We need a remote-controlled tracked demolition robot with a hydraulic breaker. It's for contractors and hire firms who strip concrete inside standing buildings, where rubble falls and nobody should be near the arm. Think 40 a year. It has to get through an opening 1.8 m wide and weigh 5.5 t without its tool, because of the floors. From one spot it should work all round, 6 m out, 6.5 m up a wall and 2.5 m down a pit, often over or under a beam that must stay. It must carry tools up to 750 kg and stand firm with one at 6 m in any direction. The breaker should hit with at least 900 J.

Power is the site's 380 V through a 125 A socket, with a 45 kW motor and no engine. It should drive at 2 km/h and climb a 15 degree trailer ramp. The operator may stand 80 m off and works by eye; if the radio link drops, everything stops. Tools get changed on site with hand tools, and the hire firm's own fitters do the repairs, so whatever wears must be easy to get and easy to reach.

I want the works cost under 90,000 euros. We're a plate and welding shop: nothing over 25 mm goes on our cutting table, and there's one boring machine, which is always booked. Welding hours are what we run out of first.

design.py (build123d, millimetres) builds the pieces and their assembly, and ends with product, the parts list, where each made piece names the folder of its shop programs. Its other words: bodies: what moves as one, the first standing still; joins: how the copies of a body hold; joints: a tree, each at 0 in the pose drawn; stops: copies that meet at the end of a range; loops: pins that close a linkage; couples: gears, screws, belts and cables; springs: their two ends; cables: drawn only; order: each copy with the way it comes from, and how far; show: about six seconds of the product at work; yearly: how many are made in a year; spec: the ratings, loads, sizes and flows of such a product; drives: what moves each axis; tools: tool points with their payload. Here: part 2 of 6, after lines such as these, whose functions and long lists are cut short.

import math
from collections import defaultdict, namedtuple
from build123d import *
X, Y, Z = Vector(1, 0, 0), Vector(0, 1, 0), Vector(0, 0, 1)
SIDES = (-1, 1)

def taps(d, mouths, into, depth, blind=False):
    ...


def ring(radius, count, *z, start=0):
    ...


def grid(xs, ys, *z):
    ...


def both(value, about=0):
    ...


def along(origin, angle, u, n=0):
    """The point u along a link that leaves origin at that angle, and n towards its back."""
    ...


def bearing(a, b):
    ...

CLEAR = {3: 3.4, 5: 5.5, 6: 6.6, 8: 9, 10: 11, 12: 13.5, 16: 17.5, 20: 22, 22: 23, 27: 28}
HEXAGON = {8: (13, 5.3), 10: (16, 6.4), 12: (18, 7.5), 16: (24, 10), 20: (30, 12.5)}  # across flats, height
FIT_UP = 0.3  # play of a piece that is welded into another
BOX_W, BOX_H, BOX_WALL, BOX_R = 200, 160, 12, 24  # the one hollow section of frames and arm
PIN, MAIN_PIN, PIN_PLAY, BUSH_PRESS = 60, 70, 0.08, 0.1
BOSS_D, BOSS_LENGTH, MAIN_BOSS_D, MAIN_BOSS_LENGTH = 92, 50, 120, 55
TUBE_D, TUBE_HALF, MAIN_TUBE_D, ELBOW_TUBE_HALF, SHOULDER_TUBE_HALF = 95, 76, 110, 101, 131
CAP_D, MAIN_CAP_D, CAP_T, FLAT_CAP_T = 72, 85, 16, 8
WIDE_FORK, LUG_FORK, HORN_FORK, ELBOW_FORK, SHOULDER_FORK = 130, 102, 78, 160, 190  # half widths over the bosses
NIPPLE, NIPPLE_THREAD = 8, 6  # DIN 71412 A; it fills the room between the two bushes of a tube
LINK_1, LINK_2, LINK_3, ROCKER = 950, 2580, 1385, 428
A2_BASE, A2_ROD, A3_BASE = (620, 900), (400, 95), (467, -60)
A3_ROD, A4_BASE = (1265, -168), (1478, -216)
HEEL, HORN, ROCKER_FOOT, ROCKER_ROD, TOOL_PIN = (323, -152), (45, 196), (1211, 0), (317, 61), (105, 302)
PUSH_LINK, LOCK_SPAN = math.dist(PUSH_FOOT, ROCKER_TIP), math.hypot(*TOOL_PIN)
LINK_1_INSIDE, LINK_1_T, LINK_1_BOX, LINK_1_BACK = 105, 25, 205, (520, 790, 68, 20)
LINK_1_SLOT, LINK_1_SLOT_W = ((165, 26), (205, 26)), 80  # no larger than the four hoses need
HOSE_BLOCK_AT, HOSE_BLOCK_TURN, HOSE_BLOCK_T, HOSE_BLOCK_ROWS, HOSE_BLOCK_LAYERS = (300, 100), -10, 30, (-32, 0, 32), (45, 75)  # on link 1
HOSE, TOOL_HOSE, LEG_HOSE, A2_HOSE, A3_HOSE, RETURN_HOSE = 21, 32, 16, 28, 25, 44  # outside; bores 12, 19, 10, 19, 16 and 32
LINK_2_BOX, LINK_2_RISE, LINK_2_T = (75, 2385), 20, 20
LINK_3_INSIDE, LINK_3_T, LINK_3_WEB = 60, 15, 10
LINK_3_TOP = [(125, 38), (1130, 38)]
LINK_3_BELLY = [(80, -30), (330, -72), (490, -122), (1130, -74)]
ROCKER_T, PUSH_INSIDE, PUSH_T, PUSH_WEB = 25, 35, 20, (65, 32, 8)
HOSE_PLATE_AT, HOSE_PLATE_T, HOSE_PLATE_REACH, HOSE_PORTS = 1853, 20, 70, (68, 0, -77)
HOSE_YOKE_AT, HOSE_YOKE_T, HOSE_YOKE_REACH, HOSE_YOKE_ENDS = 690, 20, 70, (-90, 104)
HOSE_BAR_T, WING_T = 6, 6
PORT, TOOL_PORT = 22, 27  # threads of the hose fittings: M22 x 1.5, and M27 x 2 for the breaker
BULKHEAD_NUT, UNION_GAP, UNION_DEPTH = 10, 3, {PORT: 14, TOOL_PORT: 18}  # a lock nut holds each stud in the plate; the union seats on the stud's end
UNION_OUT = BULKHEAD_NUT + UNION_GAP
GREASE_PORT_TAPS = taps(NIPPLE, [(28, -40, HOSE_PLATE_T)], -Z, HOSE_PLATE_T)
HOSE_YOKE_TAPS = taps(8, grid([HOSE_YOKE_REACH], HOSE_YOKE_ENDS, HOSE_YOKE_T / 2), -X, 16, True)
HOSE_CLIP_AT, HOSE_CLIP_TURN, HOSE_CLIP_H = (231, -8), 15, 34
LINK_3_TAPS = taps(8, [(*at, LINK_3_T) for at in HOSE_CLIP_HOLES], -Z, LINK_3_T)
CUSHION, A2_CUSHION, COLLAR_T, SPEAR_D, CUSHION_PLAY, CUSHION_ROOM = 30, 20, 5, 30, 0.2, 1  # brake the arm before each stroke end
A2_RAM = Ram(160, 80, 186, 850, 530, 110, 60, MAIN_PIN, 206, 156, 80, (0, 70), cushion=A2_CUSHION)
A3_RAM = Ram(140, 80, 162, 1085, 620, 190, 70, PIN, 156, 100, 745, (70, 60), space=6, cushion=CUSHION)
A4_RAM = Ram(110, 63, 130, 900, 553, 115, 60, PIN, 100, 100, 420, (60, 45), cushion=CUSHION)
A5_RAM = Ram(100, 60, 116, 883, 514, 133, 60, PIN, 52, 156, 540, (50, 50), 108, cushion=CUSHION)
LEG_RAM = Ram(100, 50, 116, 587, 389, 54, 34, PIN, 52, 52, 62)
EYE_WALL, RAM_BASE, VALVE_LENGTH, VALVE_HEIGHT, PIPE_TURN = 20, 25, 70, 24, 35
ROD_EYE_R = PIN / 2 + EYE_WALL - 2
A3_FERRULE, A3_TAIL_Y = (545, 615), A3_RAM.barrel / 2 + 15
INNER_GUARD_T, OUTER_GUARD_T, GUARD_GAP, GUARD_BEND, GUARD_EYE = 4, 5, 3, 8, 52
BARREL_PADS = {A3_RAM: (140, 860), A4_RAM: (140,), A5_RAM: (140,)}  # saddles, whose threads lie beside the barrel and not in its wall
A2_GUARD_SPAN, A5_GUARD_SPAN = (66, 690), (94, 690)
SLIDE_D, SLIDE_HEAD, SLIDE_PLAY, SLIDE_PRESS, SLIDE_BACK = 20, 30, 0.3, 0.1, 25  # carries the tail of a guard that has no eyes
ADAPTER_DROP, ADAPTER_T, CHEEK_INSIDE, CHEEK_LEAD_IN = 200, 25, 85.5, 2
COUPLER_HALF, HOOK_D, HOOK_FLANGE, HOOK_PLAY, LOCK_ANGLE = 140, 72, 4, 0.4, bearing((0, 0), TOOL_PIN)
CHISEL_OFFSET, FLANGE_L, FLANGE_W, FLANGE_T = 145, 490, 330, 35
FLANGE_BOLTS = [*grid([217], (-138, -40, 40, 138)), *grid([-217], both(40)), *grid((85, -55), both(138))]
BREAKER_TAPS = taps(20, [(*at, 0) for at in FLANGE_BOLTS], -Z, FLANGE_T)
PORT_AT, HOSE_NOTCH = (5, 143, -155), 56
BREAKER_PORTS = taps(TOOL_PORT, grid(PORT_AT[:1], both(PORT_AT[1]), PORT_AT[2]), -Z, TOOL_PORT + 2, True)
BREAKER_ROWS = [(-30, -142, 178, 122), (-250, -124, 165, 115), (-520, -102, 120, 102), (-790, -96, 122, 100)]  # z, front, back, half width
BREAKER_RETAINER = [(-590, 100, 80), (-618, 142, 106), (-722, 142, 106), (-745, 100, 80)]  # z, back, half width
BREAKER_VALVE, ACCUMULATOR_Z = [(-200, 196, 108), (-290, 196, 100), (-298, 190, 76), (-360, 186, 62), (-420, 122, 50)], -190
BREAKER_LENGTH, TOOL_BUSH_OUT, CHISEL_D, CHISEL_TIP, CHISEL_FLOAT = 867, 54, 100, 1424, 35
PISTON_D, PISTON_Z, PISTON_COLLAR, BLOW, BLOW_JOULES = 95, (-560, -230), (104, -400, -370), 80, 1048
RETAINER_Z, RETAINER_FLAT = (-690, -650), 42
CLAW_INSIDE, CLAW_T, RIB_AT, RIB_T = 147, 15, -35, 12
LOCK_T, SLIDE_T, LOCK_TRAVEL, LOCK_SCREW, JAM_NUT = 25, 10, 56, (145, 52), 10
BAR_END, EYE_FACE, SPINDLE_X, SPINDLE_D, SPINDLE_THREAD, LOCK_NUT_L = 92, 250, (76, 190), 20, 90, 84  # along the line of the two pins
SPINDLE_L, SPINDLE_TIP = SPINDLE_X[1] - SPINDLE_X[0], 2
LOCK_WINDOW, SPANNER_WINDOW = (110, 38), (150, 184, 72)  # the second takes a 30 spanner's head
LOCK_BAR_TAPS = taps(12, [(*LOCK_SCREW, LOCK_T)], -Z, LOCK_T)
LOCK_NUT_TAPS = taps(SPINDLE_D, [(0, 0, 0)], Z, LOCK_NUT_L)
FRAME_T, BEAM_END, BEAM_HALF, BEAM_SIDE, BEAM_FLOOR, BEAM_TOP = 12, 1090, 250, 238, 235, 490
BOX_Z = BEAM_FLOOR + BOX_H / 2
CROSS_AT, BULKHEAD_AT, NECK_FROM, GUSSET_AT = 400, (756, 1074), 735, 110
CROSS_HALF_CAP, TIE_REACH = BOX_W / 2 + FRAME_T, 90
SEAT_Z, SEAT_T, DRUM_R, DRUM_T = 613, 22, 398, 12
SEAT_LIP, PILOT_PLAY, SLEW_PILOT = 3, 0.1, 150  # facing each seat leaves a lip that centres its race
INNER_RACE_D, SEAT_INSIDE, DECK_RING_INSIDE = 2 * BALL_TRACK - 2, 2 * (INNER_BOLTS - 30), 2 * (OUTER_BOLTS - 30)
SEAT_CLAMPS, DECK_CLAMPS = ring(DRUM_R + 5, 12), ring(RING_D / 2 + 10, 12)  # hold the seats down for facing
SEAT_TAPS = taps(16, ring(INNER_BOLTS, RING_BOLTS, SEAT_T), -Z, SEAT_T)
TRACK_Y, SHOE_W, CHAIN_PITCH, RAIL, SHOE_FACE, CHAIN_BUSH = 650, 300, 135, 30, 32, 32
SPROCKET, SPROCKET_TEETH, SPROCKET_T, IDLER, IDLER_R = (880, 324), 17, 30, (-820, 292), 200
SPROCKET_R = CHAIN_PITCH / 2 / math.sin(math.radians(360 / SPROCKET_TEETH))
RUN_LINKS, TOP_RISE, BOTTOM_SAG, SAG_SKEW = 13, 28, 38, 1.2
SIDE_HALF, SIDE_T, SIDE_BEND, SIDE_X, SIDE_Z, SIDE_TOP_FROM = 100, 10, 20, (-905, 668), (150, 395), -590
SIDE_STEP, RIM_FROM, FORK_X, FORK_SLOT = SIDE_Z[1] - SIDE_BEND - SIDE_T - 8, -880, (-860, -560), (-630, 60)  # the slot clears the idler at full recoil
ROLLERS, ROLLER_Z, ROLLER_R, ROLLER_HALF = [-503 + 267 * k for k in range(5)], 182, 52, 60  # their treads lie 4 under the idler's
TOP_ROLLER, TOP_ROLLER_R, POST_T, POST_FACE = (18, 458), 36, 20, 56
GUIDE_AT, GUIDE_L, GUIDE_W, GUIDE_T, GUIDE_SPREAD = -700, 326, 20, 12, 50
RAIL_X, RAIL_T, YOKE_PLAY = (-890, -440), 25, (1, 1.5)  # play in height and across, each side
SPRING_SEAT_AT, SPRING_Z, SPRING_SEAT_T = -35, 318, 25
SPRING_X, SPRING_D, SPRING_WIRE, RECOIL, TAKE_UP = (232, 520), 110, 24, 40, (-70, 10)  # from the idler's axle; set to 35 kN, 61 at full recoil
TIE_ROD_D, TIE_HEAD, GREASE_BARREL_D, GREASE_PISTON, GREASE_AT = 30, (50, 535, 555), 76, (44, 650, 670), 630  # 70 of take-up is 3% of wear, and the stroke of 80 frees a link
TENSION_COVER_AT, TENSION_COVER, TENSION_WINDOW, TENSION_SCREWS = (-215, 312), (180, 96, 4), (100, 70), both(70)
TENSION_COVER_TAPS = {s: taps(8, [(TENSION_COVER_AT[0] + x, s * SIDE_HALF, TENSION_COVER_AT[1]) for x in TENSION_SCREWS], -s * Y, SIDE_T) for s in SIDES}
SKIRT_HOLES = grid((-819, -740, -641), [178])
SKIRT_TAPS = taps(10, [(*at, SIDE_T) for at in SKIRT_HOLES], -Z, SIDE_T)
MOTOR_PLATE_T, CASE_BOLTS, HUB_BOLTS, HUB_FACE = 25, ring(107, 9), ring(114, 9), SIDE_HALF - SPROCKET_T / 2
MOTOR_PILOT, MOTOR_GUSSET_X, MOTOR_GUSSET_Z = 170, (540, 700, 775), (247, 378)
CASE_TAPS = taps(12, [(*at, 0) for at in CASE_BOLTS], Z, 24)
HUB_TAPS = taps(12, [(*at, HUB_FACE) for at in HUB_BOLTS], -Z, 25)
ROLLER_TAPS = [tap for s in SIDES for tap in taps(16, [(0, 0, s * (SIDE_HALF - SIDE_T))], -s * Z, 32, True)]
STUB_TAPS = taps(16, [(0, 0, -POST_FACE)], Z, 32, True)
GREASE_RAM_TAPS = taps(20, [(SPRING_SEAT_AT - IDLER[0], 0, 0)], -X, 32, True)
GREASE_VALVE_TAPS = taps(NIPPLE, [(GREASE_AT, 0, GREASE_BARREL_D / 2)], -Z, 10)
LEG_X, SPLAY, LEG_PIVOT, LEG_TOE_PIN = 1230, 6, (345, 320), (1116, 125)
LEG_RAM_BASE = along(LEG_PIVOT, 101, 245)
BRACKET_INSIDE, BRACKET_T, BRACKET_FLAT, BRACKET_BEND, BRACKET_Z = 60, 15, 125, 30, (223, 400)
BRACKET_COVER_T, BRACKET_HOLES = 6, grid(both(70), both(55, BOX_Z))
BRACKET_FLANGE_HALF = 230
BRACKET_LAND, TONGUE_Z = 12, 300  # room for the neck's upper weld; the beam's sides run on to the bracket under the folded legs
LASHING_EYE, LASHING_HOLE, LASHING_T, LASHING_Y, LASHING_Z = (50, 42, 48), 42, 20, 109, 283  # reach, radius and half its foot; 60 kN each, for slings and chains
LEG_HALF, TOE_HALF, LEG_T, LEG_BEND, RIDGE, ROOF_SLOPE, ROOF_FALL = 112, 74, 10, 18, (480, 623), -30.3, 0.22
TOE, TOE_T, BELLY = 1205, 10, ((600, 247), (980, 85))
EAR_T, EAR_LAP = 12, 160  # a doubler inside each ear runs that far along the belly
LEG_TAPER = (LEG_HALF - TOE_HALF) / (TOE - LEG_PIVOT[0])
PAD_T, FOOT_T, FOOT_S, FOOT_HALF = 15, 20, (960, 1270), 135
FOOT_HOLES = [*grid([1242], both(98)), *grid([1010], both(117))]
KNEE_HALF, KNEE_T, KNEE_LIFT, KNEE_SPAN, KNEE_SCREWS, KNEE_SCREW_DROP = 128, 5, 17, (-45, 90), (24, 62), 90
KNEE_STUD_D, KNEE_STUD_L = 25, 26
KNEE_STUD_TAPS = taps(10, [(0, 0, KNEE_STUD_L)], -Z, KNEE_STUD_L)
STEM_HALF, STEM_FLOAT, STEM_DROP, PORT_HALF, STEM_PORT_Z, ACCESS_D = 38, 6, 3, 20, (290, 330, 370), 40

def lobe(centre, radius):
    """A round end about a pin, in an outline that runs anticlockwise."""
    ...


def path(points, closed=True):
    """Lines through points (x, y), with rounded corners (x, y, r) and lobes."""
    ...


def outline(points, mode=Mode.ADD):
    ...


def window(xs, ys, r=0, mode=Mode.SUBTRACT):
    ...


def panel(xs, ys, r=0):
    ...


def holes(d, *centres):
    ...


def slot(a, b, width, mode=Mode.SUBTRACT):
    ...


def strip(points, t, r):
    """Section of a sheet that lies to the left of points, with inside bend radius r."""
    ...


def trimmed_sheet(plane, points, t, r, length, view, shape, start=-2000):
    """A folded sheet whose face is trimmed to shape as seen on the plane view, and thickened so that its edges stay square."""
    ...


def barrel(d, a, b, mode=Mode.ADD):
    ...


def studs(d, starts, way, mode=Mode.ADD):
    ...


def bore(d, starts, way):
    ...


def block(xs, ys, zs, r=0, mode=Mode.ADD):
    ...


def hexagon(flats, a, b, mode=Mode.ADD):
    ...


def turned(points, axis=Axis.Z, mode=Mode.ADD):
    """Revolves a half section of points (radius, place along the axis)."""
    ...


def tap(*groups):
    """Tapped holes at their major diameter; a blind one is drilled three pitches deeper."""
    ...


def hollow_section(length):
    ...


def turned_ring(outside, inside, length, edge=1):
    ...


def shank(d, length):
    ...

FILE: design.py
def make_cross_tie():
    """Leads a cross member's top flange over the track frame's bend."""
    with BuildPart() as part:
        with BuildSketch():
            outline([(-BOX_W / 2, 0), (BOX_W / 2, 0), (BOX_W / 2 - 20, TIE_REACH, 20), (20 - BOX_W / 2, TIE_REACH, 20)])
        extrude(amount=FRAME_T)
    return part.part


def bracket_face(offset, y=BRACKET_FLAT):
    """x of a face that lies offset from the plane of the splayed legs, at y."""
    return (offset + y * math.sin(math.radians(SPLAY))) / math.cos(math.radians(SPLAY))


def make_neck():
    return hollow_section(LEG_X + bracket_face(-BRACKET_INSIDE - BRACKET_T) - NECK_FROM)


def make_ring_drum():
    with BuildPart() as part:
        with BuildSketch():
            Circle(DRUM_R)
            Circle(DRUM_R - DRUM_T, mode=Mode.SUBTRACT)
            window(both(FIT_UP), (0, DRUM_R + 1))  # the weld seam
        extrude(amount=SEAT_Z - SEAT_T - BEAM_TOP)
    return part.part


def make_ring_seat():
    inside, pilot, outside = SEAT_INSIDE / 2, (INNER_RACE_D + PILOT_PLAY) / 2, DRUM_R + 14
    with BuildPart() as part:
        turned([(inside, 0), (outside, 0), (outside, SEAT_T + SEAT_LIP), (pilot, SEAT_T + SEAT_LIP), (pilot, SEAT_T), (inside, SEAT_T)])
        bore(CLEAR[6], SEAT_CLAMPS, (SEAT_T + SEAT_LIP) * Z)
        tap(SEAT_TAPS)
    return part.part


def make_track_frame_right():
    """One half of a track frame: a wall and half the top. The wall runs on to carry the idler."""
    (front, rear), (low, top), step = SIDE_X, SIDE_Z, SIDE_STEP
    with BuildPart() as part:
        with BuildSketch(Plane.YZ.offset(front)):
            strip([(SIDE_HALF, low), (SIDE_HALF, top), (0, top)], SIDE_T, SIDE_BEND)
        extrude(amount=rear - front)
        with BuildSketch(Plane.XZ):
            outline([(front, low, 40), (rear, low), (rear, top), (SIDE_TOP_FROM, top), (SIDE_TOP_FROM, step, 6), (front, step, 25)])
            holes(CLEAR[16], *grid(ROLLERS, [ROLLER_Z]))
            holes(CLEAR[10], *SKIRT_HOLES)
            window(*(both(size / 2, at) for size, at in zip(TENSION_WINDOW, TENSION_COVER_AT)), 15)  # for the grease gun
        extrude(amount=-SIDE_HALF, mode=Mode.INTERSECT)
        tap(TENSION_COVER_TAPS[1])
    return part.part


def make_track_frame_left():
    return mirror(make_track_frame_right(), Plane.XZ)


def make_idler_rim():
    """Brings a wall up to the frame's top beside the idler."""
    with BuildPart() as part:
        with BuildSketch():
            outline([(RIM_FROM, SIDE_STEP), (SIDE_TOP_FROM, SIDE_STEP, 7), (SIDE_TOP_FROM, SIDE_Z[1]), (FORK_X[0], SIDE_Z[1])])
        extrude(amount=SIDE_T)
    return part.part


def make_idler_fork():
    """Lies on the frame's top and runs forward along both walls, so that they can't spread."""
    end, half = FORK_SLOT
    with BuildPart() as part:
        with BuildSketch():
            panel(FORK_X, both(SIDE_HALF), 10)
            window((RIM_FROM, end), both(half), 15)
        extrude(amount=FRAME_T)
    return part.part


def make_frame_end():
    with BuildPart() as part:
        with BuildSketch():
            panel(both(SIDE_HALF), (SIDE_Z[0], SIDE_Z[1] + 10), 6)
        extrude(amount=FRAME_T)
    return part.part


def make_motor_plate():
    lap = CROSS_AT + BOX_W / 2 + 30 - SPROCKET[0]
    with BuildPart() as part:
        with BuildSketch():
            outline([(lap, -96, 20), (-270, -96, 30), (-225, -150, 40), (-130, -150, 100), lobe((0, 0), 140), (-190, 76, 60), (lap, 76, 20)])
            holes(MOTOR_PILOT + PILOT_PLAY, (0, 0))
        extrude(amount=MOTOR_PLATE_T)
        bore(CLEAR[12], CASE_BOLTS, Z * MOTOR_PLATE_T)
    return part.part


def make_motor_gusset():
    """One above and one below the hoses box the motor plate to the beam's side; y runs out from there."""
    (front, heel, rear), span = MOTOR_GUSSET_X, TRACK_Y - SIDE_HALF - MOTOR_PLATE_T - BEAM_SIDE
    with BuildPart() as part:
        with BuildSketch():
            outline([(front, 0), (heel, 0), (rear, span - 90, 100), (rear, span), (front, span)])
        extrude(amount=FRAME_T)
    return part.part


def make_tension_cover():
    with BuildPart() as part:
        with BuildSketch():
            RectangleRounded(*TENSION_COVER[:2], 15)
            holes(CLEAR[8], *grid(TENSION_SCREWS, [0]))
        extrude(amount=TENSION_COVER[2])
    return part.part


def make_guide_rail():
    """Guides the idler's yoke, and stiffens the open fork back into the closed frame."""
    with BuildPart() as part:
        block(RAIL_X, both(GUIDE_W / 2), (0, RAIL_T))
    return part.part


def make_guide_bar():
    with BuildPart() as part:
        with BuildSketch():
            SlotOverall(GUIDE_L, GUIDE_W)
        extrude(amount=GUIDE_T)
    return part.part


def make_spring_seat():
    half, top = SIDE_HALF - SIDE_T, SIDE_Z[1] - SIDE_T
    with BuildPart() as part:
        with BuildSketch():
            outline([(-half, 262), (half, 262), (half, top, SIDE_BEND + 2), (-half, top, SIDE_BEND + 2)])
            holes(CLEAR[20], (0, SPRING_Z))
        extrude(amount=SPRING_SEAT_T)
    return part.part


def make_roller_post():
    foot = SIDE_Z[1] - TOP_ROLLER[1]
    with BuildPart() as part:
        with BuildSketch():
            outline([(-60, foot), (60, foot), lobe((0, 0), 30)])
            holes(CLEAR[16], (0, 0))
        extrude(amount=POST_T)
    return part.part


def make_chain_skirt():
    with BuildPart() as part:
        with BuildSketch():
            panel((-863, -592), (84, 212), 15)
        extrude(amount=SIDE_T)
        tap(SKIRT_TAPS)
    return part.part


# ======== Running gear, bought

def chain_pins():
    """The pins of one chain, anticlockwise: round the sprocket, along the top, round the idler and back."""
    def wrap(centre, radius, middle):
        step = math.degrees(2 * math.asin(CHAIN_PITCH / 2 / radius))
        return [along(centre, middle + step * k, radius) for k in range(-2, 3)]

    def run(a, b, rise, skew=0):
        shares = [k / RUN_LINKS for k in range(1, RUN_LINKS)]
        return [(a[0] + (b[0] - a[0]) * s, a[1] + (b[1] - a[1]) * s + 4 * rise * s * (1 - s) * (1 + skew * (s - 0.5))) for s in shares]

    rear, front = wrap(SPROCKET, SPROCKET_R, 0), wrap(IDLER, IDLER_R, 180)
    return [*rear, *run(rear[-1], front[0], TOP_RISE), *front, *run(front[-1], rear[0], -BOTTOM_SAG, SAG_SKEW)]


def chain_link():
    """A pair of cranked links with pin, bush and a triple-grouser shoe under its rubber pad; the shoe faces -y."""
    plate, grouser, pad = SHOE_FACE + 8, SHOE_FACE + 23, SHOE_FACE + 35
    ribs = [point for x in (14, 72, 118) for point in ((x - 9, -plate), (x - 4, -grouser), (x + 4, -grouser), (x + 9, -plate))]
    with BuildPart() as part:
        with BuildSketch():
            outline([(2, -SHOE_FACE), (2, -plate), *ribs, (CHAIN_PITCH - 2, -plate), (CHAIN_PITCH - 2, -SHOE_FACE)])
        extrude(amount=SHOE_W / 2, both=True)
        with BuildSketch():
            outline([(4, -plate), (12, -pad), (120, -pad), (128, -plate)])
        extrude(amount=SHOE_W / 2 - 20, both=True)
        for s in SIDES:
            with BuildSketch(Plane.XY.offset(s * 22)):
                outline([lobe((0, 0), 25), (20, -SHOE_FACE), (92, -SHOE_FACE), (92, RAIL), (20, RAIL)])
            extrude(amount=s * 17)
            with BuildSketch(Plane.XY.offset(s * 38)):
                outline([(36, -SHOE_FACE), (112, -SHOE_FACE), lobe((CHAIN_PITCH, 0), 24), (112, RAIL), (36, RAIL)])
                window((48, 100), (-18, 6))
            extrude(amount=s * 16)
        barrel(CHAIN_BUSH, (0, 0, -25), (0, 0, 25))
        barrel(22, (CHAIN_PITCH, 0, -58), (CHAIN_PITCH, 0, 58))
        studs(17, [(x, -plate, z) for x, z in grid((43, 95), both(140))], -8 * Y)  # the pad's bolts; the shoe's own lie under it
    return part.part


def make_track():
    pins, link = chain_pins(), chain_link()
    with BuildPart() as part:
        add([Pos(*a) * Rot(Z=bearing(a, b)) * link for a, b in zip(pins, pins[1:] + pins[:1])])
    return part.part


def make_sprocket():
    seat = CHAIN_BUSH / 2 + 0.2
    with BuildPart() as part:
        with BuildSketch():
            Circle(SPROCKET_R + 9)
            with PolarLocations(SPROCKET_R, SPROCKET_TEETH):
                outline([lobe((0, 0), seat), (14, -30), (14, 30)], Mode.SUBTRACT)
            holes(190.4, (0, 0))
            holes(CLEAR[12], *HUB_BOLTS)
        extrude(amount=SPROCKET_T)
    return part.part


def make_travel_motor():
    """Piston motor, brake and spindle; z runs outward from the mounting face."""
    with BuildPart() as part:
        turned([(0, -110), (78, -110), (MOTOR_PILOT / 2, -100), (MOTOR_PILOT / 2, 0), (125, 0), (125, 24), (92, 24), (92, 50), (60, 50), (60, 170), (0, 170)])
        block(both(55), both(60), (-160, -110), 12)  # counterbalance valve
        studs(26, [(-50, y, -135) for y in both(30)], -22 * X)
        tap(CASE_TAPS)
    return part.part


def make_travel_hub():
    with BuildPart() as part:
        turned([(60.1, 50.5), (100, 50.5), (100, HUB_FACE - 25), (132, HUB_FACE - 25), (132, HUB_FACE), (95, HUB_FACE), (95, 214),
                (92, 216), (92, 230, 5), (0, 230), (0, 171), (60.1, 171)])
        bore(16, [(55, 35, 226), (50, -45, 226)], 4 * Z)  # oil plugs
        tap(HUB_TAPS)
    return part.part


def make_idler():
    tread = IDLER_R * math.sqrt(1 - (CHAIN_PITCH / 2 / IDLER_R) ** 2) - RAIL - 0.1
    half = [(25.1, 49), (50, 49), (56, 14), (tread - 26, 14), (tread - 16, 52), (tread, 52), (tread, 19), (tread + 11, 15)]
    with BuildPart() as part:
        turned([(r, -z) for r, z in half] + half[::-1])
    return part.part


def make_idler_yoke():
    """Axle, slide blocks, spring collar and tie rod, about the idler's axle."""
    high, wide, rise = GUIDE_SPREAD - GUIDE_W / 2 - YOKE_PLAY[0], SIDE_HALF - SIDE_T - YOKE_PLAY[1], SPRING_Z - IDLER[1]
    with BuildPart() as part:
        barrel(50, (0, 0, -wide), (0, 0, wide))
        for s in SIDES:
            block((-45, 220), both(high), (s * 60, s * wide))
            barrel(70, (0, 0, s * 49.5), (0, 0, s * 60))
        block((190, 220), (-high, rise + 35), both(60))
        for d, start, end in ((SPRING_D, 220, SPRING_X[0]), (TIE_ROD_D, SPRING_X[0], TIE_HEAD[1]), TIE_HEAD):
            barrel(d, (start, rise, 0), (end, rise, 0))
    return part.part


def make_tensioner():
    """The spring's rear seat and the grease cylinder; the tie rod's head keeps the spring set. x runs from the idler's axle."""
    (head_d, head, head_end), (piston_d, piston, piston_end) = TIE_HEAD, GREASE_PISTON
    gland = piston_end - TAKE_UP[0]
    with BuildPart() as part:
        barrel(SPRING_D, (SPRING_X[1], 0, 0), (head, 0, 0))
        barrel(GREASE_BARREL_D, (head, 0, 0), (gland + 12, 0, 0))
        for d, start, end in ((TIE_ROD_D + 0.2, SPRING_X[1], head), (head_d + 0.2, head, head_end + RECOIL), (6, GREASE_AT - 3, piston),
                              (piston_d + 0.1, piston - TAKE_UP[1], gland), (36.1, gland, gland + 12)):
            barrel(d, (start, 0, 0), (end, 0, 0), Mode.SUBTRACT)
        bore(4, [(GREASE_AT, 0, 0)], GREASE_BARREL_D / 2 * Z)
        tap(GREASE_VALVE_TAPS)
    return part.part


def make_grease_ram():
    (d, start, end), foot = GREASE_PISTON, SPRING_SEAT_AT - IDLER[0]
    with BuildPart() as part:
        turned([(0, start), (d / 2, start), (d / 2, end), (18, end), (18, foot - 15), (30, foot - 15), (30, foot), (0, foot)], Axis.X)
        tap(GREASE_RAM_TAPS)
    return part.part


def make_recoil_spring():
    return turned_ring(SPRING_D, SPRING_D - 2 * SPRING_WIRE, SPRING_X[1] - SPRING_X[0], 6)


def make_roller():
    half = [(20.1, ROLLER_HALF), (ROLLER_R - 3, ROLLER_HALF), (ROLLER_R, ROLLER_HALF - 3), (ROLLER_R, 19), (ROLLER_R + 9, 15)]
    with BuildPart() as part:
        turned([(r, -z) for r, z in half] + half[::-1])
    return part.part


def make_roller_shaft():
    end = SIDE_HALF - SIDE_T
    half = [(0, end), (30, end), (32, end - 2), (32, ROLLER_HALF + 0.5), (20, ROLLER_HALF + 0.5)]
    with BuildPart() as part:
        turned([(r, -z) for r, z in half] + half[::-1])
        tap(ROLLER_TAPS)
    return part.part


def make_top_roller():
    with BuildPart() as part:
        turned([(17.1, -45), (TOP_ROLLER_R, -45), (TOP_ROLLER_R, 60), (46, 62), (46, 70), (26, 70), (24, 66), (0, 66), (0, 51), (17.1, 51)])
    return part.part


def make_top_roller_stub():
    with BuildPart() as part:
        turned([(0, -POST_FACE), (26, -POST_FACE), (26, -45.5), (17, -45.5), (17, 50), (0, 50)])
        tap(STUB_TAPS)
    return part.part


# ======== Outriggers

def leg_plane(side):
    """x runs out along the leg and y up, from the middle of a bracket."""
    out = Vector(math.sin(math.radians(SPLAY)), side * math.cos(math.radians(SPLAY)))
    return Plane((0, 0, 0), x_dir=out, z_dir=out.cross(Z))


def bracket(face):
    """A plate with two splayed wings; face is its outer face, from the plane of the legs."""
    low, top, reach = BRACKET_Z[0], BRACKET_Z[1] + BRACKET_LAND, 470
    with BuildPart() as part:
        with BuildSketch(Plane.XY.offset(low)):
            strip([(bracket_face(face, abs(y)), y) for y in (-reach, -BRACKET_FLAT, BRACKET_FLAT, reach)], BRACKET_T, BRACKET_BEND)
        extrude(amount=400)
        with BuildSketch(Plane.YZ):
            panel(both(BRACKET_FLAT + 10), (top, 700))
            with Locations((0, BOX_Z)):
                SlotOverall(110, 56)  # hoses
        extrude(amount=200, both=True, mode=Mode.SUBTRACT)
        for s in SIDES:
            with BuildSketch(leg_plane(s)):
                panel((BRACKET_FLAT - 10, 600), (100, 700))
                outline([(100, low), (300, low, 100), lobe(LEG_PIVOT, 72), lobe(LEG_RAM_BASE, 54), (175, top, 60), (100, top)], Mode.SUBTRACT)
                with Locations(LEG_PIVOT):
                    Circle((TUBE_D + FIT_UP) / 2)
                with Locations(LEG_RAM_BASE):
                    Circle((BOSS_D + FIT_UP) / 2)
            extrude(amount=120, both=True, mode=Mode.SUBTRACT)
    return part.part


BRACKET_TAPS = taps(8, [(bracket_face(BRACKET_INSIDE + BRACKET_T), *at) for at in BRACKET_HOLES], -X, BRACKET_T)


def make_inner_bracket():
    return bracket(-BRACKET_INSIDE)


def make_outer_bracket():
    with BuildPart() as part:
        add(bracket(BRACKET_INSIDE + BRACKET_T))
        tap(BRACKET_TAPS)
    return part.part


def make_bracket_web():
    with BuildPart() as part:
        with BuildSketch():
            panel((bracket_face(-BRACKET_INSIDE), bracket_face(BRACKET_INSIDE)), (BRACKET_Z[0] + BRACKET_T, BRACKET_Z[1] - BRACKET_T))
        extrude(amount=BRACKET_T)
    return part.part


def make_bracket_flange():
    """Top and bottom of the box that the two bracket plates make."""
    stations = ((-BRACKET_FLANGE_HALF, 0), (-BRACKET_FLAT, BRACKET_BEND + BRACKET_T), (BRACKET_FLAT, BRACKET_BEND + BRACKET_T), (BRACKET_FLANGE_HALF, 0))
    with BuildPart() as part:
        with BuildSketch():
            outline([(bracket_face(s * BRACKET_INSIDE, abs(y)), s * y, r) for s in (1, -1) for y, r in stations])
            slot((22, -38), (22, 38), 56)  # hoses, and a drain
        extrude(amount=BRACKET_T)
    return part.part


def make_lashing_eye():
    reach, r, foot = LASHING_EYE
    with BuildPart() as part:
        with BuildSketch():
            outline([(0, -foot), lobe((reach, 0), r), (0, foot)])
            holes(LASHING_HOLE, (reach, 0))
        extrude(amount=LASHING_T)
    return part.part


def make_bracket_cover():
    with BuildPart() as part:
        with BuildSketch():
            panel(both(90), both(75, BOX_Z), 15)
            holes(CLEAR[8], *BRACKET_HOLES)
        extrude(amount=BRACKET_COVER_T)
    return part.part


def on_roof(out, drop):
    return along(RIDGE, ROOF_SLOPE, out, drop)


def leg_half(out):
    return LEG_HALF - LEG_TAPER * (out - LEG_PIVOT[0])


def roof_point(out, across):
    slope = math.radians(ROOF_SLOPE)
    return Vector(out, RIDGE[1] + (out - RIDGE[0]) * math.tan(slope) - across * ROOF_FALL / math.cos(slope), across)


KNEE_STUDS = [on_roof(out, KNEE_SCREW_DROP) for out in KNEE_SCREWS]

def make_leg_right():
    """One side of a leg with its half of the ridged roof; the leg narrows towards its toe."""
    eaves = roof_point(100, leg_half(100))
    way = (roof_point(TOE, TOE_HALF) - eaves).normalized()
    section = Plane(eaves, x_dir=way * way.Z - Z, z_dir=way)
    points = [tuple(section.to_local_coords(point))[:2] for point in (roof_point(100, -20), eaves, eaves - 600 * Y)]
    side = [lobe(LEG_PIVOT, 76), (540, 268, 250), (1015, 65, 30), (1040, PAD_T + FOOT_T), (TOE, PAD_T + FOOT_T), (TOE, 300), on_roof(0, -50), (*on_roof(0, 60), 20)]
    square = Vector(LEG_TAPER, 0, 1).normalized()
    with BuildPart() as part:
        trimmed_sheet(section, points, LEG_T, LEG_BEND, 1600, Plane.XY, side, LEG_T * math.sin(math.atan(ROOF_FALL)))
        for d, centres in ((BOSS_D, (LEG_PIVOT, LEG_TOE_PIN)), (KNEE_STUD_D, KNEE_STUDS)):
            bore(d + FIT_UP + LEG_T * LEG_TAPER, [Vector(*centre, leg_half(centre[0]) - LEG_T / 2) - square * LEG_T for centre in centres], square * 2 * LEG_T)
    return part.part


def make_leg_left():
    return mirror(make_leg_right(), Plane.XY)


def make_leg_belly():
    length = math.dist(*BELLY)
    root, tip = (leg_half(along(BELLY[0], bearing(*BELLY), u, -LEG_T)[0]) - LEG_T - 0.02 for u in (0, length))
    with BuildPart() as part:
        with BuildSketch():
            outline([(0, -root), (length, -tip), (length, tip), (0, root)])
        extrude(amount=LEG_T)
    return part.part


def make_ear_doubler():
    """Lies flat inside an ear, about the leg's pivot; the cylinder's pin passes above it as the leg folds.

    10 kN along the machine at a foot is 60 MPa beside the boss, and 140 where the belly begins.
    """
    def on_belly(u, up=0):
        return along(BELLY[0], bearing(*BELLY), u, -LEG_T - 0.1 - up)

    rim = [lobe(LEG_PIVOT, 64), (545, 280, 200), on_belly(0), on_belly(EAR_LAP), (*on_belly(EAR_LAP, 25), 10), (555, 325, 60), (490, 440, 30)]
    with BuildPart() as part:
        with BuildSketch():
            outline([(x - LEG_PIVOT[0], y - LEG_PIVOT[1], *rest) for x, y, *rest in rim])
            holes(BOSS_D + FIT_UP + EAR_T * LEG_TAPER, (0, 0))
        extrude(amount=EAR_T)
    return part.part


def make_toe_plate():
    ridge, eaves = roof_point(TOE, 0).Y, roof_point(TOE, TOE_HALF).Y
    with BuildPart() as part:
        with BuildSketch():
            outline([(-TOE_HALF, PAD_T + FOOT_T), (TOE_HALF, PAD_T + FOOT_T), (TOE_HALF, eaves, 15), (0, ridge, 15), (-TOE_HALF, eaves, 15)])
            slot((0, 86), (0, 126), 28)  # reaches the rod eye's grease nipple
        extrude(amount=TOE_T)
    return part.part


def sole():
    back, front = FOOT_S
    outline([(back, 50 - FOOT_HALF, 15), (back + 35, -FOOT_HALF, 15), (front, -FOOT_HALF, 30), (front, FOOT_HALF, 30), (back + 35, FOOT_HALF, 15), (back, FOOT_HALF - 50, 15)])


def make_foot():
    with BuildPart() as part:
        with BuildSketch():
            sole()
        extrude(amount=FOOT_T)
        bore(CLEAR[10], FOOT_HOLES, Z * FOOT_T)
    return part.part


def make_foot_pad():
    with BuildPart() as part:
        with BuildSketch():
            sole()
        extrude(amount=PAD_T)
        bore(10, [(*at, 2) for at in FOOT_HOLES], Z * PAD_T)
    return part.part


def make_knee_cover():
    """x runs down the leg's ridge and z square to it."""
    (start, end), eaves = KNEE_SPAN, KNEE_LIFT - KNEE_HALF * ROOF_FALL
    with BuildPart() as part:
        with BuildSketch(Plane.YZ.offset(start)):
            strip([(KNEE_HALF, -130), (KNEE_HALF, eaves), (0, KNEE_LIFT), (-KNEE_HALF, eaves), (-KNEE_HALF, -130)], KNEE_T, GUARD_BEND + 2)
        extrude(amount=end - start)
        with BuildSketch(Plane.XZ):
            outline([(start, -44), (-6, -120, 20), (82, -120, 20), (end, -60), (end, 30), (start, 30)])
            holes(CLEAR[10], *grid(KNEE_SCREWS, [-KNEE_SCREW_DROP]))
        extrude(amount=KNEE_HALF, both=True, mode=Mode.INTERSECT)
    return part.part


def make_knee_stud():
    with BuildPart() as part:
        barrel(KNEE_STUD_D, (0, 0, 0), (0, 0, KNEE_STUD_L))
        tap(KNEE_STUD_TAPS)
    return part.part


# ======== Cylinders, bought: x runs from the base pin to the rod pin, the valve is on +y and the guards on -y

def guard_face(ram, outer):
    """From the cylinder's axis to the inside of a guard's web."""
    return ram.barrel / 2 + GUARD_GAP + outer * (INNER_GUARD_T + ram.space)


def pad_taps(ram, on_rod, face):
    return taps(8, [(x, -face, z) for x, z in grid([-ram.pad] if on_rod else BARREL_PADS[ram], both(ram.spread[on_rod]))], Y, 13)


def eye_taps(ram, rod):
    """For the grease nipple or line in the end of an eye."""
    return taps(NIPPLE, [(ROD_EYE_R, 0, 0)], -X, EYE_WALL) if rod else taps(NIPPLE, [(-ram.base_pin / 2 - EYE_WALL, 0, 0)], X, EYE_WALL + 2)


def ram_barrel(ram, pad=None, side=1, turn=PIPE_TURN):
    eye, r, end = ram.base_pin / 2 + EYE_WALL, ram.barrel / 2, ram.closed - ram.neck
    floor = eye + RAM_BASE
    head = floor + ram.stroke + ram.piston
    with BuildPart() as part:
        barrel(2 * eye, (0, 0, -ram.base_eye / 2), (0, 0, ram.base_eye / 2))
        block((0, eye + 8), both(eye - 10), both(min(ram.base_eye / 2 - 2, 45)))
        turned([(0, eye + 2), (r - 10, eye + 2), (r, eye + 12), (r, end - 4), (r - 4, end), (0, end)], Axis.X)
        block((ram.valve, ram.valve + VALVE_LENGTH), (0, side * (r + VALVE_HEIGHT)), both(38))  # load-holding valve
        pipe = (floor + 15, ram.valve) if ram.valve > end / 2 else (ram.valve + VALVE_LENGTH, head - 15)
        out = side * Y.rotate(Axis.X, turn)
        barrel(16, *(x * X + (r + 6) * out for x in pipe))
        studs(24, [x * X for x in pipe], (r + 16) * out)
        if pad:
            for x in BARREL_PADS[ram]:
                block(both(15, x), (-pad, 30 - pad), both(ram.spread[0] + 12))
            tap(pad_taps(ram, False, pad))
        barrel(ram.bore, (floor, 0, 0), (head, 0, 0), Mode.SUBTRACT)
        barrel(ram.rod + 0.1, (head, 0, 0), (end, 0, 0), Mode.SUBTRACT)
        if ram.cushion:  # the oil leaves through a spear on the base and a pocket in the gland; their ports and check valves are left out
            barrel(SPEAR_D, (floor, 0, 0), (floor + ram.cushion, 0, 0))
            barrel(ram.rod + 2 * COLLAR_T + CUSHION_PLAY, (head, 0, 0), (head + ram.cushion + CUSHION_ROOM, 0, 0), Mode.SUBTRACT)
        bore(ram.base_pin, [(0, 0, -ram.base_eye / 2)], Z * ram.base_eye)
        tap(eye_taps(ram, False))
    return part.part


def ram_rod(ram, pad=None):
    eye, back = ROD_EYE_R, ram.base_pin / 2 + EYE_WALL + RAM_BASE - ram.closed
    with BuildPart() as part:
        barrel(2 * eye, (0, 0, -ram.rod_eye / 2), (0, 0, ram.rod_eye / 2))
        barrel(ram.rod, (back, 0, 0), (-20, 0, 0))
        barrel(ram.bore - 0.1, (back, 0, 0), (back + ram.piston, 0, 0))
        if ram.cushion:  # the collar throttles the gland's pocket, and the piston's bore the spear
            barrel(ram.rod + 2 * COLLAR_T, (back + ram.piston, 0, 0), (back + ram.piston + ram.cushion, 0, 0))
            barrel(SPEAR_D + CUSHION_PLAY, (back, 0, 0), (back + ram.cushion + CUSHION_ROOM, 0, 0), Mode.SUBTRACT)
        if pad:
            block(both(18, -ram.pad), (-pad, 0), both(ram.spread[1] + 12))
            tap(pad_taps(ram, True, pad))
        bore(PIN, [(0, 0, -ram.rod_eye / 2)], Z * ram.rod_eye)
        tap(eye_taps(ram, True))
    return part.part


def make_a2_barrel():
    """Its valve lies on top, behind the guard and under the roof."""
    return ram_barrel(A2_RAM, side=-1, turn=45)


def make_a2_rod():
    return ram_rod(A2_RAM, guard_face(A2_RAM, False))


def make_a3_barrel():
    with BuildPart() as part:
        add(ram_barrel(A3_RAM, guard_face(A3_RAM, False)))
        for z in both(PORT_HALF):  # pipe tails from the valve, and the ferrules of its two hoses
            barrel(16, (A3_FERRULE[1], A3_TAIL_Y, z), (A3_RAM.valve, A3_TAIL_Y, z))
            barrel(30, *((x, A3_TAIL_Y, z) for x in A3_FERRULE))
    return part.part


def make_a3_rod():
    return ram_rod(A3_RAM, guard_face(A3_RAM, True))


def make_a4_barrel():
    return ram_barrel(A4_RAM, guard_face(A4_RAM, False))


def make_a4_rod():
    return ram_rod(A4_RAM, guard_face(A4_RAM, True))


def make_a5_barrel():
    return ram_barrel(A5_RAM, guard_face(A5_RAM, True))


def make_a5_rod():
    return ram_rod(A5_RAM, guard_face(A5_RAM, False))


def make_leg_barrel():
    return ram_barrel(LEG_RAM)


def make_leg_rod():
    return ram_rod(LEG_RAM)


def guard(ram, outer, on_rod, half, span, rim, eyes=True, relief=0):
    """A channel that slides over or in its mate. x runs away from the pin; the eyes ride on the pin's caps."""
    t = OUTER_GUARD_T if outer else INNER_GUARD_T
    web, (start, end) = -guard_face(ram, outer) - t, span
    clear = web + t + GUARD_BEND + 8
    with BuildPart() as part:
        with BuildSketch(Plane.YZ.offset(-GUARD_EYE)):
            strip([(GUARD_EYE + 5, half), (web, half), (web, -half), (GUARD_EYE + 5, -half)], t, GUARD_BEND)
        extrude(amount=end + GUARD_EYE)
        with BuildSketch():
            nose = [(start + 45, rim, 60), lobe((0, 0), GUARD_EYE), (start, clear, 4)] if eyes else [(start + 25, rim, 10), (start, clear + 20, 10)]
            tail = [(end, rim - relief, 8), (end - 2 * relief, rim, 20)] if relief else [(end, rim, 8)]
            outline([(start, web), (end, web), *tail, *nose])
            if eyes:
                holes(CAP_D + 1, (0, 0))
        extrude(amount=half, both=True, mode=Mode.INTERSECT)
        bore(CLEAR[8], [(abs(hole.mouth.X), web, hole.mouth.Z) for hole in pad_taps(ram, on_rod, 0)], Y * t)
        if on_rod and not eyes:
            bore(SLIDE_D, [(end - SLIDE_BACK, web, 0)], Y * t)
    return part.part


def make_guard_slide():
    """Pressed into a guard's web, whose face is z = 0; it fills the gap on both sides."""
    r, big, out = (SLIDE_D + SLIDE_PRESS) / 2, SLIDE_HEAD / 2, GUARD_GAP - SLIDE_PLAY
    with BuildPart() as part:
        turned([(0, -INNER_GUARD_T - out), (r - 1, -INNER_GUARD_T - out), (r, 1 - INNER_GUARD_T - out), (r, 0), (big, 0), (big, out - 1), (big - 1, out), (0, out)])
    return part.part


def make_a2_guard():
    """Keeps what falls into the arm's well off the rod, over its whole stroke"""
    return guard(A2_RAM, False, True, A2_RAM.barrel / 2 + GUARD_GAP + INNER_GUARD_T, A2_GUARD_SPAN, 0, False)


def make_a3_inner_guard():
    return guard(A3_RAM, False, False, 99, (115, 960), 34, False)


def make_a3_outer_guard():
    return guard(A3_RAM, True, True, LUG_FORK + 6, (66, 830), 44)


def make_a4_inner_guard():
    return guard(A4_RAM, False, False, LUG_FORK + 5, (115, 780), 38)


def make_a4_outer_guard():
    return guard(A4_RAM, True, True, LUG_FORK + 12, (66, 745), 48)


def make_a5_inner_guard():
    return guard(A5_RAM, False, True, HORN_FORK - 3, A5_GUARD_SPAN, 48, False, 32)  # its tail clears link 3 with the tool tipped out


def make_a5_outer_guard():
    return guard(A5_RAM, True, False, HORN_FORK + 7, (58, 765), 72)


# ======== Arm: x runs along each link, y to its back, z across

def make_link_1_side():
    with BuildPart() as part:
        with BuildSketch():
            outline([lobe((0, 0), 100), lobe(A3_BASE, 78), (770, -88, 300), lobe((LINK_1, 0), 90), lobe(A2_ROD, 75)])
            holes(MAIN_TUBE_D + FIT_UP, (0, 0))
            holes(MAIN_BOSS_D + FIT_UP, (LINK_1, 0))
            holes(BOSS_D + FIT_UP, A2_ROD, A3_BASE)
            slot(*LINK_1_SLOT, LINK_1_SLOT_W)  # hoses cross through the tube
        extrude(amount=LINK_1_T)
    return part.part


def make_link_1_cross_tube():
    return hollow_section(2 * LINK_1_INSIDE)


def make_link_1_back():
    start, end, _, t = LINK_1_BACK
    with BuildPart() as part:
        with BuildSketch():
            panel((start, end), both(LINK_1_INSIDE))
        extrude(amount=t)
    return part.part


def make_link_2_box():
    return hollow_section(LINK_2_BOX[1] - LINK_2_BOX[0])


def make_link_2_end():
    with BuildPart() as part:
        with BuildSketch():
            RectangleRounded(BOX_W - BOX_WALL, BOX_H - BOX_WALL, BOX_R - BOX_WALL / 2)
            holes(12, (0, 0))  # vent
        extrude(amount=LINK_3_WEB)
    return part.part


def make_root_plate():
    with BuildPart() as part:
        with BuildSketch():
            outline([lobe((0, 0), 100), (150, -115, 40), (235, -85, 60), (315, -68, 30), (370, -25, 30), (275, 90, 40), (100, 108, 100)])
            holes(MAIN_TUBE_D + FIT_UP, (0, 0))
            holes(60, (230, 0))  # plug weld
        extrude(amount=LINK_2_T)
    return part.part


def make_lug_plate():
    with BuildPart() as part:
        with BuildSketch():
            outline([(790, 10, 25), (860, -55, 40), (1080, -112, 300), lobe(A3_ROD, 70), lobe(A4_BASE, 70), (1635, -105, 150),
                     (1780, -72, 30), (1822, 10, 25), (1700, 85, 60), (930, 85, 60)])
            holes(BOSS_D + FIT_UP, A3_ROD, A4_BASE)
        extrude(amount=LINK_2_T)
    return part.part


def make_fork_plate():
    with BuildPart() as part:
        with BuildSketch():
            outline([(2100, -40, 25), (2165, -78, 40), lobe((LINK_2, 0), 68), (2445, 130, 80), (2280, 120, 30)])
            holes(BOSS_D + FIT_UP, (LINK_2, 0))
        extrude(amount=LINK_2_T)
    return part.part


def make_fork_doubler():
    with BuildPart() as part:
        with BuildSketch():
            outline([lobe((2318, 12), 42), lobe((LINK_2, 0), 62)])
            holes(BOSS_D + FIT_UP, (LINK_2, 0))
        extrude(amount=LINK_2_T)
    return part.part


def make_hose_plate():
    with BuildPart() as part:
        with BuildSketch():
            outline([(0, -111), (110, -111, 15), (110, 114, 15), (0, 114)])
            for n, thread in zip(HOSE_PORTS, (PORT, TOOL_PORT, PORT)):
                holes(CLEAR[thread], (HOSE_PLATE_REACH, n))
        extrude(amount=HOSE_PLATE_T)
        tap(GREASE_PORT_TAPS)
    return part.part


def make_hose_yoke():
    low, high = HOSE_YOKE_ENDS
    with BuildPart() as part:
        with BuildSketch():
            outline([(0, low - 11), (HOSE_YOKE_REACH, low - 11), (HOSE_YOKE_REACH, low + 11), (20, low + 11, 10),
                     (20, high - 11, 10), (HOSE_YOKE_REACH, high - 11), (HOSE_YOKE_REACH, high + 11), (0, high + 11)])
        extrude(amount=HOSE_YOKE_T)
        tap(HOSE_YOKE_TAPS)
    return part.part


def make_hose_bar():
    with BuildPart() as part:
        with BuildSketch():
            slot(*grid([0], HOSE_YOKE_ENDS), 28, Mode.ADD)
            holes(CLEAR[8], *grid([0], HOSE_YOKE_ENDS))
        extrude(amount=HOSE_BAR_T)
    return part.part


def wing(span, tip, reach, rise):
    """A shield on the back of link 2; its wings stand out over the hoses. z is up from the link."""
    root = BOX_H / 2 - BOX_R + 10
    plan = [(span[0], -root - 20), (tip[0], -reach, 15), (tip[1], -reach, 15), (span[1], -root - 20)]
    with BuildPart() as part:
        points = [(-reach - 10, rise * (reach + 10 - root)), (-root, 0), (root, 0), (reach + 10, rise * (reach + 10 - root))]
        trimmed_sheet(Plane.YZ.offset(min(span + tip) - 10), points, WING_T, 14, 700, Plane.XY,
                      plan + [(x, -y, *r) for x, y, *r in plan[::-1]])
    return part.part


def make_rear_wing():
    return wing((715, 1008), (730, 1008), 166, 0.9)


def make_front_wing():
    return wing((1680, 2110), (1730, 2070), 200, 0.12)


def make_link_3_side():
    with BuildPart() as part:
        with BuildSketch():
            outline([lobe((0, 0), 72), lobe(HEEL, 66), (560, -130, 700), lobe((LINK_3, 0), 74), (800, 60, 2000), (400, 62, 350), lobe(HORN, 74)])
            holes(TUBE_D + FIT_UP, (0, 0), ROCKER_FOOT, (LINK_3, 0))
            holes(BOSS_D + FIT_UP, HEEL, HORN)
        extrude(amount=LINK_3_T)
        tap(LINK_3_TAPS)
    return part.part


def make_link_3_top():
    with BuildPart() as part:
        with BuildSketch():
            panel((0, math.dist(*LINK_3_TOP)), both(LINK_3_INSIDE))
        extrude(amount=LINK_3_WEB)
    return part.part


def make_link_3_belly():
    with BuildPart() as part:
        with BuildSketch():
            strip(LINK_3_BELLY, LINK_3_WEB, 2 * LINK_3_WEB)
        extrude(amount=LINK_3_INSIDE, both=True)
    return part.part


def make_rocker():
    with BuildPart() as part:
        with BuildSketch():
            outline([lobe((0, 0), 70), (165, 60, 170), lobe((ROCKER, 0), 62), (335, 145, 150), (85, 148, 190)])
            holes(BOSS_D + FIT_UP, (0, 0), ROCKER_ROD, (ROCKER, 0))
        extrude(amount=ROCKER_T)
    return part.part


def make_push_link_side():
    with BuildPart() as part:
        with BuildSketch():
            outline([lobe((0, 0), 62), (80, -46, 60), (PUSH_LINK - 80, -46, 60), lobe((PUSH_LINK, 0), 62), (PUSH_LINK - 80, 46, 60), (80, 46, 60)])
            holes(TUBE_D + FIT_UP, (0, 0), (PUSH_LINK, 0))
        extrude(amount=PUSH_T)
    return part.part


def make_push_link_web():
    start, _, t = PUSH_WEB
    with BuildPart() as part:
        with BuildSketch():
            panel((start, PUSH_LINK - start), both(PUSH_INSIDE))
        extrude(amount=t)
    return part.part


# ======== Coupler: the lock spreads the two pins into the opposed hooks of the tool's adapter

def tool_flange():
    RectangleRounded(FLANGE_L, FLANGE_W, 25)
    for s in SIDES:
        slot((PORT_AT[0], s * PORT_AT[1]), (PORT_AT[0], s * FLANGE_W), HOSE_NOTCH)


def make_adapter_plate():
    with BuildPart() as part:
        with BuildSketch():
            tool_flange()
            holes(CLEAR[20], *FLANGE_BOLTS)
        extrude(amount=ADAPTER_T)
    return part.part


def cheek_outline(stock=0):
    """x runs down from the rear pin and y forward; stock is left in the hooks' throats."""
    def hook(u, up):
        return along((0, 0), LOCK_ANGLE, u, -up)

    outline([lobe((0, -14), 84), (ADAPTER_DROP, -98), (ADAPTER_DROP, 385), (90, 400, 30), (*hook(355, 76), 25),
             hook(302, 56), hook(302, 0), hook(43, 0), (*hook(43, 74), 10)])
    slot(hook(stock, 0), hook(LOCK_SPAN - stock, 0), HOOK_D + HOOK_PLAY)


def make_adapter_cheek():
    """Both throats are ground free of the cut edge: prying at relief is 490 MPa there, in plate that yields at 1200."""
    with BuildPart() as part:
        with BuildSketch():
            cheek_outline()
        extrude(amount=ADAPTER_T)
        chamfer([edge for level in (0, -1) for edge in part.edges().group_by(Axis.Z)[level]], CHEEK_LEAD_IN)
    return part.part


def make_adapter_claw():
    """Stands round the front pin's cap."""
    with BuildPart() as part:
        with BuildSketch():
            outline([(ADAPTER_DROP, 245), (ADAPTER_DROP, 372), (90, 385, 30), (48, 355, 20), (50, 312, 6), (110, 292), (135, 245, 6)])
            slot((0, 0), TOOL_PIN, CAP_D + 4)
        extrude(amount=CLAW_T)
    return part.part


def make_adapter_rib():
    with BuildPart() as part:
        with BuildSketch():
            outline([(0, 0), (50, 0), (50, 25), (12, 140), (0, 140)])
        extrude(amount=RIB_T)
    return part.part


def make_lock_bar():
    """x runs from the rear pin to the front one. The spindle is welded into the notch, and the finger takes the slide's screw."""
    notch, (screw_x, screw_y) = (SPINDLE_D + FIT_UP) / 2, LOCK_SCREW
    with BuildPart() as part:
        with BuildSketch():
            outline([lobe((0, 0), 46), (BAR_END, -45, 8), (BAR_END, -notch), (SPINDLE_X[0], -notch), (SPINDLE_X[0], notch), (BAR_END, notch),
                     (BAR_END, screw_y - 14, 10), (screw_x + 19, screw_y - 14, 8), (screw_x + 19, screw_y + 14, 8), (screw_x - 15, screw_y + 14, 20)])
            holes(PIN + 0.3, (0, 0))
        extrude(amount=LOCK_T)
        tap(LOCK_BAR_TAPS)
    return part.part


def make_lock_eye():
    with BuildPart() as part:
        with BuildSketch():
            outline([(EYE_FACE, -42, 6), lobe((LOCK_SPAN, 0), 44), (EYE_FACE, 42, 6)])
            holes(PIN + 0.3, (LOCK_SPAN, 0))
        extrude(amount=LOCK_T)
    return part.part


def make_lock_slide():
    """Guides the eye on the bar, and is clamped there as a second lock."""
    with BuildPart() as part:
        with BuildSketch():
            outline([(96, -46, 8), (170, -54, 60), (272, -34, 10), (272, 26, 10), (210, 70, 25), (130, 70, 25), (96, 44, 15)])
            window((LOCK_WINDOW[0], EYE_FACE), both(LOCK_WINDOW[1] / 2), 2)
            window(SPANNER_WINDOW[:2], both(SPANNER_WINDOW[2] / 2), 5)
            slot(LOCK_SCREW, (LOCK_SCREW[0] + LOCK_TRAVEL, LOCK_SCREW[1]), CLEAR[12])
        extrude(amount=SLIDE_T)
    return part.part


def make_lock_nut():
    """A long hexagon; it runs on the spindle and bears on the eye with its whole end."""
    with BuildPart() as part:
        hexagon(HEXAGON[SPINDLE_D][0], (0, 0, 0), (0, 0, LOCK_NUT_L))
        tap(LOCK_NUT_TAPS)
    return part.part


def make_lock_spindle():
    r = SPINDLE_D / 2
    with BuildPart() as part:
        turned([(0, 0), (r - SPINDLE_TIP, 0), (r, SPINDLE_TIP), (r, SPINDLE_L - SPINDLE_TIP), (r - SPINDLE_TIP, SPINDLE_L), (0, SPINDLE_L)])
    return part.part


# ======== Breaker, bought: z is up from the face of its flange

def make_breaker():
    with BuildPart() as part:
        for z, front, back, half in BREAKER_ROWS:
            with BuildSketch(Plane.XY.offset(z)):
                panel((front, back), both(half), 38)
        loft()
        with BuildSketch():
            tool_flange()
        extrude(amount=-FLANGE_T)
        for z, grow in ((-762, -20), (-785, 0), (-BREAKER_LENGTH, 0)):  # wear collar
            with BuildSketch(Plane.XY.offset(z)) as collar:
                panel((-108 - grow, 146 + grow), both(118 + grow))
                chamfer(collar.vertices(), 28)
        loft(ruled=True)
        for rows in (BREAKER_RETAINER, BREAKER_VALVE):
            for z, back, half in rows:
                with BuildSketch(Plane.XY.offset(z)):
                    panel((50, back), both(half), 20)
            loft(ruled=True)
        for y in both(45):
            block((130, 150), both(10, y), (-705, -632), mode=Mode.SUBTRACT)
        for s in SIDES:
            bore(24, [(85, s * 106, -670)], -s * 10 * Y)
        with Locations((0, 0, ACCUMULATOR_Z)):
            cover = [(0, 90), (118, 90), (118, 165), (110, 200), (102, 200), (102, 218, 6), (55, 218), (52, 226), (0, 226)]
            add(Solid.revolve(Plane.YX.location * Face(path(cover)), 360, Axis.X))
        heads = [(218, y, z + ACCUMULATOR_Z) for y, z in ring(82, 10)]
        bore(20, heads, -8 * X)
        studs(15, heads, -8 * X)
        for s in SIDES:  # port blocks
            with BuildSketch(Plane.XZ.offset(-s * 100)):
                outline([(-105, -155, 12), (-105, -195, 12), (-15, -248, 25), (70, -195, 12), (70, -155, 12)])
            extrude(amount=-s * 65)
            plugs = [(x, s * 165, z) for x, z in ((-75, -180), (-15, -205), (42, -180))]
            bore(26, plugs, -s * 8 * Y)
            studs(16, plugs, -s * 8 * Y)
        (anvil, top), (collar, low, high), r = PISTON_Z, PISTON_COLLAR, PISTON_D / 2 + 0.1
        turned([(0, top + BLOW + 10), (r, top + BLOW + 10), (r, high + BLOW), (collar / 2 + 0.1, high + BLOW), (collar / 2 + 0.1, low), (r, low), (r, anvil),
                (50.2, anvil), (50.2, -760), (65, -760), (65, -BREAKER_LENGTH), (0, -BREAKER_LENGTH)], mode=Mode.SUBTRACT)
        for s in SIDES:  # retainer bars
            block(both(52), (s * (RETAINER_FLAT + 0.2), s * 60), RETAINER_Z)
        tap(BREAKER_TAPS, BREAKER_PORTS)
    return part.part


def make_tool_bush():
    end = -BREAKER_LENGTH - TOOL_BUSH_OUT
    with BuildPart() as part:
        turned([(50.1, -760), (50.1, end), (70, end), (73, end + 3), (73, -BREAKER_LENGTH), (65, -BREAKER_LENGTH), (65, -760)])
    return part.part


def make_piston():
    """At the end of its stroke, where it meets the chisel that the work has pressed in."""
    collar, low, high = PISTON_COLLAR
    with BuildPart() as part:
        barrel(PISTON_D, *(z * Z for z in PISTON_Z))
        barrel(collar, low * Z, high * Z)
    return part.part


def make_chisel():
    """The moil point, hanging on its retainer bars."""
    with BuildPart() as part:
        barrel(CHISEL_D, -CHISEL_TIP * Z, (PISTON_Z[0] - CHISEL_FLOAT) * Z)
        for s in SIDES:  # the retainer bars lie in these flats
            block(both(CHISEL_D), (s * RETAINER_FLAT, s * CHISEL_D), (RETAINER_Z[0] - CHISEL_FLOAT, RETAINER_Z[1]), mode=Mode.SUBTRACT)
        for plane in (Plane.XZ, Plane.YZ):  # four flats make the point
            with BuildSketch(plane.rotated((0, 0, 20))):
                outline([(-6, -CHISEL_TIP), (6, -CHISEL_TIP), (60, 200 - CHISEL_TIP), (60, 0), (-60, 0), (-60, 200 - CHISEL_TIP)])
            extrude(amount=CHISEL_D, both=True, mode=Mode.INTERSECT)
    return part.part


# ======== Hose fittings, bought

def hose_end(thread, reach, flats, ferrule):
    """Its stud reaches that far below z = 0; with no reach it has a union nut instead."""
    with BuildPart() as part:
        turned([(0, 0), (ferrule - 3.5, 0), (ferrule - 3.5, 28), (ferrule, 30), (ferrule, 70), (ferrule - 1.5, 72), (0, 72)])
        hexagon(flats, (0, 0, 0), (0, 0, 18 if reach else thread + 4))
        if reach:
            turned([*shank(thread, reach), (0, 0)])
        else:
            bore(thread, [(0, 0, 0)], UNION_DEPTH[thread] * Z)
    return part.part


def bulkhead_reach(thread):
    return HOSE_PLATE_T + UNION_OUT + UNION_DEPTH[thread]


def bulkhead_nut(thread, flats):
    with BuildPart() as part:
        hexagon(flats, (0, 0, 0), (0, 0, BULKHEAD_NUT))
        bore(thread, [(0, 0, 0)], BULKHEAD_NUT * Z)
    return part.part


def make_bulkhead_nut():
    return bulkhead_nut(PORT, 30)


def make_tool_bulkhead_nut():
    return bulkhead_nut(TOOL_PORT, 36)


def make_hose_end():
    return hose_end(PORT, PORT, 27, 15.5)


def make_bulkhead_end():
    return hose_end(PORT, bulkhead_reach(PORT), 27, 15.5)


def make_union_end():
    return hose_end(PORT, 0, 27, 15.5)


def make_tool_hose_end():
    return hose_end(TOOL_PORT, TOOL_PORT, 32, 19)


def make_tool_bulkhead_end():
    return hose_end(TOOL_PORT, bulkhead_reach(TOOL_PORT), 36, 19)


def make_quick_coupling():
    with BuildPart() as part:
        turned([(0, 0), (16, 0), (16, 40), (21, 42), (21, 95), (15, 98), (15, 150), (18, 152), (18, 205), (0, 205)])
        hexagon(36, (0, 0, 0), (0, 0, TOOL_PORT + 4))
        hexagon(36, (0, 0, 108), (0, 0, 130))
        bore(TOOL_PORT, [(0, 0, 0)], UNION_DEPTH[TOOL_PORT] * Z)
    return part.part


def make_spare_coupling():
    """Under its dust cap; a second cap hangs by its strap."""
    with BuildPart() as part:
        turned([(0, 0), (13, 0), (13, 40), (20, 42), (20, 88, 5), (0, 88)])
        hexagon(27, (0, 0, 0), (0, 0, PORT + 4))
        barrel(7, (0, -8, 34), (0, -62, -8))
        barrel(40, (0, -58, -4), (0, -95, -34))
        bore(PORT, [(0, 0, 0)], UNION_DEPTH[PORT] * Z)
    return part.part


def make_hose_block():
    """Two tiers of DIN 3015 clamps on one weld plate."""
    inner, outer = HOSE_BLOCK_LAYERS
    with BuildPart() as part:
        block(both(HOSE_BLOCK_T / 2), both(50), (0, outer + 20), 3)
        for layer_z, sizes in ((inner, (A3_HOSE, A3_HOSE, HOSE)), (outer, (HOSE, TOOL_HOSE, HOSE))):
            for row, d in zip(HOSE_BLOCK_ROWS, sizes):
                bore(d + 0.5, [(-HOSE_BLOCK_T / 2, row, layer_z)], HOSE_BLOCK_T * X)
    return part.part


def make_hose_clip():
    with BuildPart() as part:
        block(both(33), both(16), (0, HOSE_CLIP_H), 3)
        bore(26, [(0, -16, HOSE_CLIP_H / 2)], 32 * Y)
        bore(CLEAR[8], grid(both(23), [0]), HOSE_CLIP_H * Z)
    return part.part


# ======== Slewing ring, slew drive and swivel, bought

BACKLASH = 0.3
